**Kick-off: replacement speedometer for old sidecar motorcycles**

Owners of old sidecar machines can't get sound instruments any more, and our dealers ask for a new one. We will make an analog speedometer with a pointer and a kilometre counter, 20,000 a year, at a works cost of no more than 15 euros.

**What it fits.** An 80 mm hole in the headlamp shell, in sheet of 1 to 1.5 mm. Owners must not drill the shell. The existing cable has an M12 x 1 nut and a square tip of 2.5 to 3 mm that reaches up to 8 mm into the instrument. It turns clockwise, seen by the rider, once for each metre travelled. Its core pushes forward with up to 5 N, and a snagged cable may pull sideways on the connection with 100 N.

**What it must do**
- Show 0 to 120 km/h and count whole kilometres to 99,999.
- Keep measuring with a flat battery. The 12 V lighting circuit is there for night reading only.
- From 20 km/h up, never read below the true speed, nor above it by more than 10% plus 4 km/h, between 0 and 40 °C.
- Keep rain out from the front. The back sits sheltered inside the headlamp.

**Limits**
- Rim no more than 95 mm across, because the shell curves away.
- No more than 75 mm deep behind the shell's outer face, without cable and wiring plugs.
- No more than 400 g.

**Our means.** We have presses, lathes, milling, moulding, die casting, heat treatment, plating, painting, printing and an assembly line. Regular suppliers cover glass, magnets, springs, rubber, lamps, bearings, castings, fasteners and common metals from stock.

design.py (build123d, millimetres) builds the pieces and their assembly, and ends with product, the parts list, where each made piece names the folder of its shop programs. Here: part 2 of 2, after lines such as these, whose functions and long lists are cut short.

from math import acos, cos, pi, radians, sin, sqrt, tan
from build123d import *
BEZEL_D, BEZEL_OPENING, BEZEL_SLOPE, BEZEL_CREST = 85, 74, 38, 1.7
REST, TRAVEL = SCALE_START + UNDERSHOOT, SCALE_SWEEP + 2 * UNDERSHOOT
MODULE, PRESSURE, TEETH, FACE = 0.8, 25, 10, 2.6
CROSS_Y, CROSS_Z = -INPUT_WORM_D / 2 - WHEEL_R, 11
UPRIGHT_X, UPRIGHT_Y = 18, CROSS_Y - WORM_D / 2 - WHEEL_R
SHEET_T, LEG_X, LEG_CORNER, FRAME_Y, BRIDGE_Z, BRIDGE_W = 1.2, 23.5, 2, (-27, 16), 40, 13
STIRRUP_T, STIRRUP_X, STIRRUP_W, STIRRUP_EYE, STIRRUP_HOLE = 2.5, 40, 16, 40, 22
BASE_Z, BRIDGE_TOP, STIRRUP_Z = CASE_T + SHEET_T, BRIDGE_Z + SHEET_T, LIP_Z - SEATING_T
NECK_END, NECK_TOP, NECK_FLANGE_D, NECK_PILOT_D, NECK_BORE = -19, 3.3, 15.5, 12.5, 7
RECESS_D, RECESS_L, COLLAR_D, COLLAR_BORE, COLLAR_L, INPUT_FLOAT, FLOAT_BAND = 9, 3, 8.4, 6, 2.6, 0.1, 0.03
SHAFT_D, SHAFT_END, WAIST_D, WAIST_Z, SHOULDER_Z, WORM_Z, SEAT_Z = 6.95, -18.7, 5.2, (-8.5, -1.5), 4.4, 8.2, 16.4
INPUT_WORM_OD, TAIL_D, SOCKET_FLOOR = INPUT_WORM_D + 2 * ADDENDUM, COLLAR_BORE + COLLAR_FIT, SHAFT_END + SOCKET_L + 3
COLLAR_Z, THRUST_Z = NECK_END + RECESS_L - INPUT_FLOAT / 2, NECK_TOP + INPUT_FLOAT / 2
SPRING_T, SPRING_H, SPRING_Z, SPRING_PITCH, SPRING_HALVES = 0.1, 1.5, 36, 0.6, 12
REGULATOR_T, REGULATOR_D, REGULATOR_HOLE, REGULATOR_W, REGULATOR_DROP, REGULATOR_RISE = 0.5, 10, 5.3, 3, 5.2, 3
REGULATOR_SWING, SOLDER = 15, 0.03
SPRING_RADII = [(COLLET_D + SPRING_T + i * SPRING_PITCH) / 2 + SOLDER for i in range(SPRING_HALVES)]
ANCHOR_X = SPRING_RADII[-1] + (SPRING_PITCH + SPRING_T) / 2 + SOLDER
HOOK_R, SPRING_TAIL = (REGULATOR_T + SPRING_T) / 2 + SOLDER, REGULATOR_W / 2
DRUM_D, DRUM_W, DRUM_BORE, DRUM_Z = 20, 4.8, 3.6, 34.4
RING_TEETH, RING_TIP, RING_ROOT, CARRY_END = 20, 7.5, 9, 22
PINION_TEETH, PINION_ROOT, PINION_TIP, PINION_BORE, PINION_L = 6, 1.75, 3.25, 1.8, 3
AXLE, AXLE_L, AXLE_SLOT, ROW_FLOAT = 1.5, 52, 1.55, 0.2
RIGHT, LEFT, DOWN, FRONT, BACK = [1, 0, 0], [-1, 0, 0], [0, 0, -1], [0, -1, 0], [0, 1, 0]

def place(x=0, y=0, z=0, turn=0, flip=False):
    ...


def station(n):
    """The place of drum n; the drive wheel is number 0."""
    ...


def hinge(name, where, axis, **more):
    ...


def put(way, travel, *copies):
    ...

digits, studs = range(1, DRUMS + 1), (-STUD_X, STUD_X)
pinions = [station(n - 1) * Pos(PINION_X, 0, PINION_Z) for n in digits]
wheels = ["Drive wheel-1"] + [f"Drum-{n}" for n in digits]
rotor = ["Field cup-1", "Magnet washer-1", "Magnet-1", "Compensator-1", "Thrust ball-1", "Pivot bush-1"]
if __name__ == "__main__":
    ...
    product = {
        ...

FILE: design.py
        "joins": [
            ["Bezel-1", "Case-1", "crimp"],
            ["Seating ring-1", "Case-1", "press"],  # it grips by its own stretch
            *[[copy, "Frame-1", "press"] for copy in ("Neck-1", "Plug-1", "Foot bush-1", "Stud-1", "Stud-2")],
            ["Lamp holder-1", "Case-1", "snap"], ["Bulb-1", "Lamp holder-1", "press"],
            ["Frame-1", "Bridge-1", "stake"], ["Bridge-1", "Dial-1", "stake"], ["Frame-1", "Drum axle-1", "stake"],
            *[[copy, "Drum axle-1", "press"] for copy in ("End disc-1", "Wheel bush-1", *[f"Carrier-{n}" for n in digits])],
            ["Bearing boss-1", "Bridge-1", "stake"], ["Bearing screw-1", "Bearing boss-1", "glue"],  # locking lacquer in the thread
            ["Input shaft-1", "Compensator-1", "stake"],
            ["Thrust collar-1", "Input shaft-1", "press"], ["Pivot bush-1", "Input shaft-1", "press"],
            ["Collet-1", "Speed cup-1", "stake"], ["Collet-2", "Stop arm-1", "stake"],
            ["Collet-1", "Spindle-1", "press"], ["Collet-2", "Spindle-1", "press"], ["Pointer-1", "Spindle-1", "press"],
            ["Hairspring-1", "Collet-2", "solder"],  # its outer hook is soldered too, on the regulator
        ],
        "joints": [
            hinge("input", place(), BACK),
            # The load is the magnet's eddy-current drag on the speed cup, which gives 2.5 degrees for each km/h
            hinge("pointer", place(z=SPRING_Z), BACK, range=[0, TRAVEL], holds_by="load"),
            hinge("regulator", place(z=BRIDGE_Z), BACK, range=[-REGULATOR_SWING, REGULATOR_SWING], holds_by=["Wave washer-1", "Regulator-1"]),
            hinge("cross", place(0, CROSS_Y, CROSS_Z), RIGHT),
            hinge("upright", place(UPRIGHT_X, UPRIGHT_Y, CROSS_Z), FRONT),
            hinge("wheel", station(0), LEFT),
            *[hinge(f"pinion{n}", pinions[n - 1], LEFT) for n in digits],
            *[hinge(f"drum{n}", station(n) * Pos(0, 0, DRUM_W / 2), LEFT) for n in digits],
        ],
        "stops": [{"joint": "pointer", "at": end, "between": ["Stop arm-1", "Bridge-1"]} for end in (0, TRAVEL)] + [
            {"joint": "regulator", "at": side * REGULATOR_SWING, "between": ["Regulator-1", "Bridge-1"]} for side in (-1, 1)],
        "springs": [{"copy": "Hairspring-1", "from": ["regulator", list(place(ANCHOR_X + REGULATOR_T / 2 + HOOK_R, 0, SPRING_Z).position)],
                     "to": ["pointer", list(place(SPRING_RADII[0], 0, SPRING_Z).position)]}],
        "couples": [
            {"follows": "cross", "drive": "input", "ratio": 1 / TEETH, "between": ["Cross shaft-1", "Input shaft-1"]},
            {"follows": "upright", "drive": "cross", "ratio": 1 / TEETH, "between": ["Upright shaft-1", "Cross shaft-1"]},
            {"follows": "wheel", "drive": "upright", "ratio": 1 / TEETH, "between": ["Drive wheel-1", "Upright shaft-1"]},
            *[{"follows": f"drum{n}", "drive": f"pinion{n}", "ratio": PINION_TEETH / RING_TEETH, "between": [f"Drum-{n}", f"Pinion-{n}"]} for n in digits],
        ],
        "followers": [{"joint": f"pinion{n}", "between": [f"Pinion-{n}", wheels[n - 1]], "pushed": True} for n in digits],
        # Journal and worms are greased as they go in. Spindle and bridge are joined on the bench, where the spring's hook is soldered in the open.
        # Once the bridge is staked, a mandrel in the socket holds the input shaft forward on its collar, as the cable will;
        # the bearing screw is then run down to touch, backed off by the end play, and locked.
        # Before the case goes on, the magnet is weakened at 20 °C until 1,000 rpm reads 65 km/h; 333 rpm must then read about 20.7
        "order": [
            {"put": ["Frame-1"]},
            put(FRONT, 60, "Stud-1", "Stud-2", "Neck-1", "Foot bush-1"),
            {"group": "rotor", "steps": [{"put": ["Input shaft-1"]}, *[put(FRONT, 15, copy) for copy in rotor]]},
            put(FRONT, 60, "@rotor"), put(BACK, 10, "Thrust collar-1"),
            put(RIGHT, 55, "Cross shaft-1"), put(RIGHT, 10, "Plug-1"), put(FRONT, 45, "Upright shaft-1"),
            {"group": "cup", "steps": [{"put": ["Collet-1"]}, put(BACK, 10, "Speed cup-1")]},
            {"group": "arm", "steps": [{"put": ["Collet-2"]}, put(BACK, 5, "Stop arm-1"), put(FRONT, 5, "Hairspring-1")]},
            {"group": "spindle", "steps": [{"put": ["Spindle-1"]}, put(FRONT, 20, "@arm"), put(BACK, 15, "@cup")]},
            {"group": "bridge", "steps": [{"put": ["Bearing boss-1"]}, *[put(FRONT, 15, copy) for copy in ("Wave washer-1", "Regulator-1", "Bridge-1")],
                                          put(BACK, 20, "@spindle")]},
            put(FRONT, 30, "@bridge"), put(FRONT, 15, "Bearing screw-1"),
            {"group": "counter", "steps": [{"put": ["Drum axle-1"]}, put(RIGHT, AXLE_L, "End disc-1"), *[
                put(RIGHT, AXLE_L, f"{piece}-{n}") for n in reversed(digits) for piece in ("Drum", "Carrier", "Pinion")],
                put(RIGHT, 20, "Drive wheel-1"), put(RIGHT, 20, "Wheel bush-1")]},
            put(DOWN, 25, "@counter"), put(FRONT, 10, "Dial-1"), put(FRONT, 10, "Pointer-1"),
            put(BACK, 75, "Case-1"), put(BACK, 25, "Lock washer-1"), put(BACK, 25, "Movement nut-1"),
            *[put(FRONT, 15, copy) for copy in ("Spacer ring-1", "Lens-1", "Lens seal-1", "Bezel-1")],
            {"group": "lamp", "steps": [{"put": ["Lamp holder-1"]}, put(FRONT, 15, "Bulb-1")]}, put(BACK, 30, "@lamp"),
            put(BACK, 75, "Seating ring-1"), put(BACK, 75, "Stirrup-1"), put(BACK, 20, "Washer-1", "Washer-2"), put(BACK, 20, "Nut-1", "Nut-2"),
        ],

        "show": [{"light": True, "seconds": 0.5}] + [
            {"move": {"input": 360 * metres, "pointer": angle}, "seconds": seconds, "steady": True}
            for metres, angle, seconds in ((8, 137, 1), (45, 272, 1.5), (78, 272, 1), (108, 137, 1.2), (118, 0, 1.2))],
        # The two lengths that set the input shaft's float
        "tolerances": {
            "Neck": {"datums": [[NECK_BORE, 0, NECK_TOP], [NECK_PILOT_D / 2, 0, BASE_Z / 2]],
                     "features": [{"at": [(NECK_BORE + RECESS_D) / 4, 0, NECK_END + RECESS_L], "place": FLOAT_BAND}]},
            "Input shaft": {"datums": [[COLLAR_D / 2, 0, THRUST_Z], [SHAFT_D / 2, 0, 0]],
                            "features": [{"at": [(TAIL_D + SHAFT_D) / 4, 0, COLLAR_Z], "place": FLOAT_BAND}]}},
        "stands": False,

        "mounted": ["Case-1"],  # the headlamp shell is clamped between the seating ring and the stirrup
        "part_of": "motorcycle",
        "spec": {"size": [BEZEL_D, None, BEZEL_D], "grams": 360, "volts": 12, "watts": 3, "mates": [["Neck-1", "M12x1"]],
                 "loads": [{"on": "Neck-1", "newtons": 100, "way": DOWN, "at": list(place(z=NECK_END).position)},  # a pull on the cable
                           {"on": "Stirrup-1", "newtons": 150, "way": BACK, "at": list(place(STIRRUP_X + STIRRUP_T / 2, 0, STIRRUP_Z).position)}]},
    }
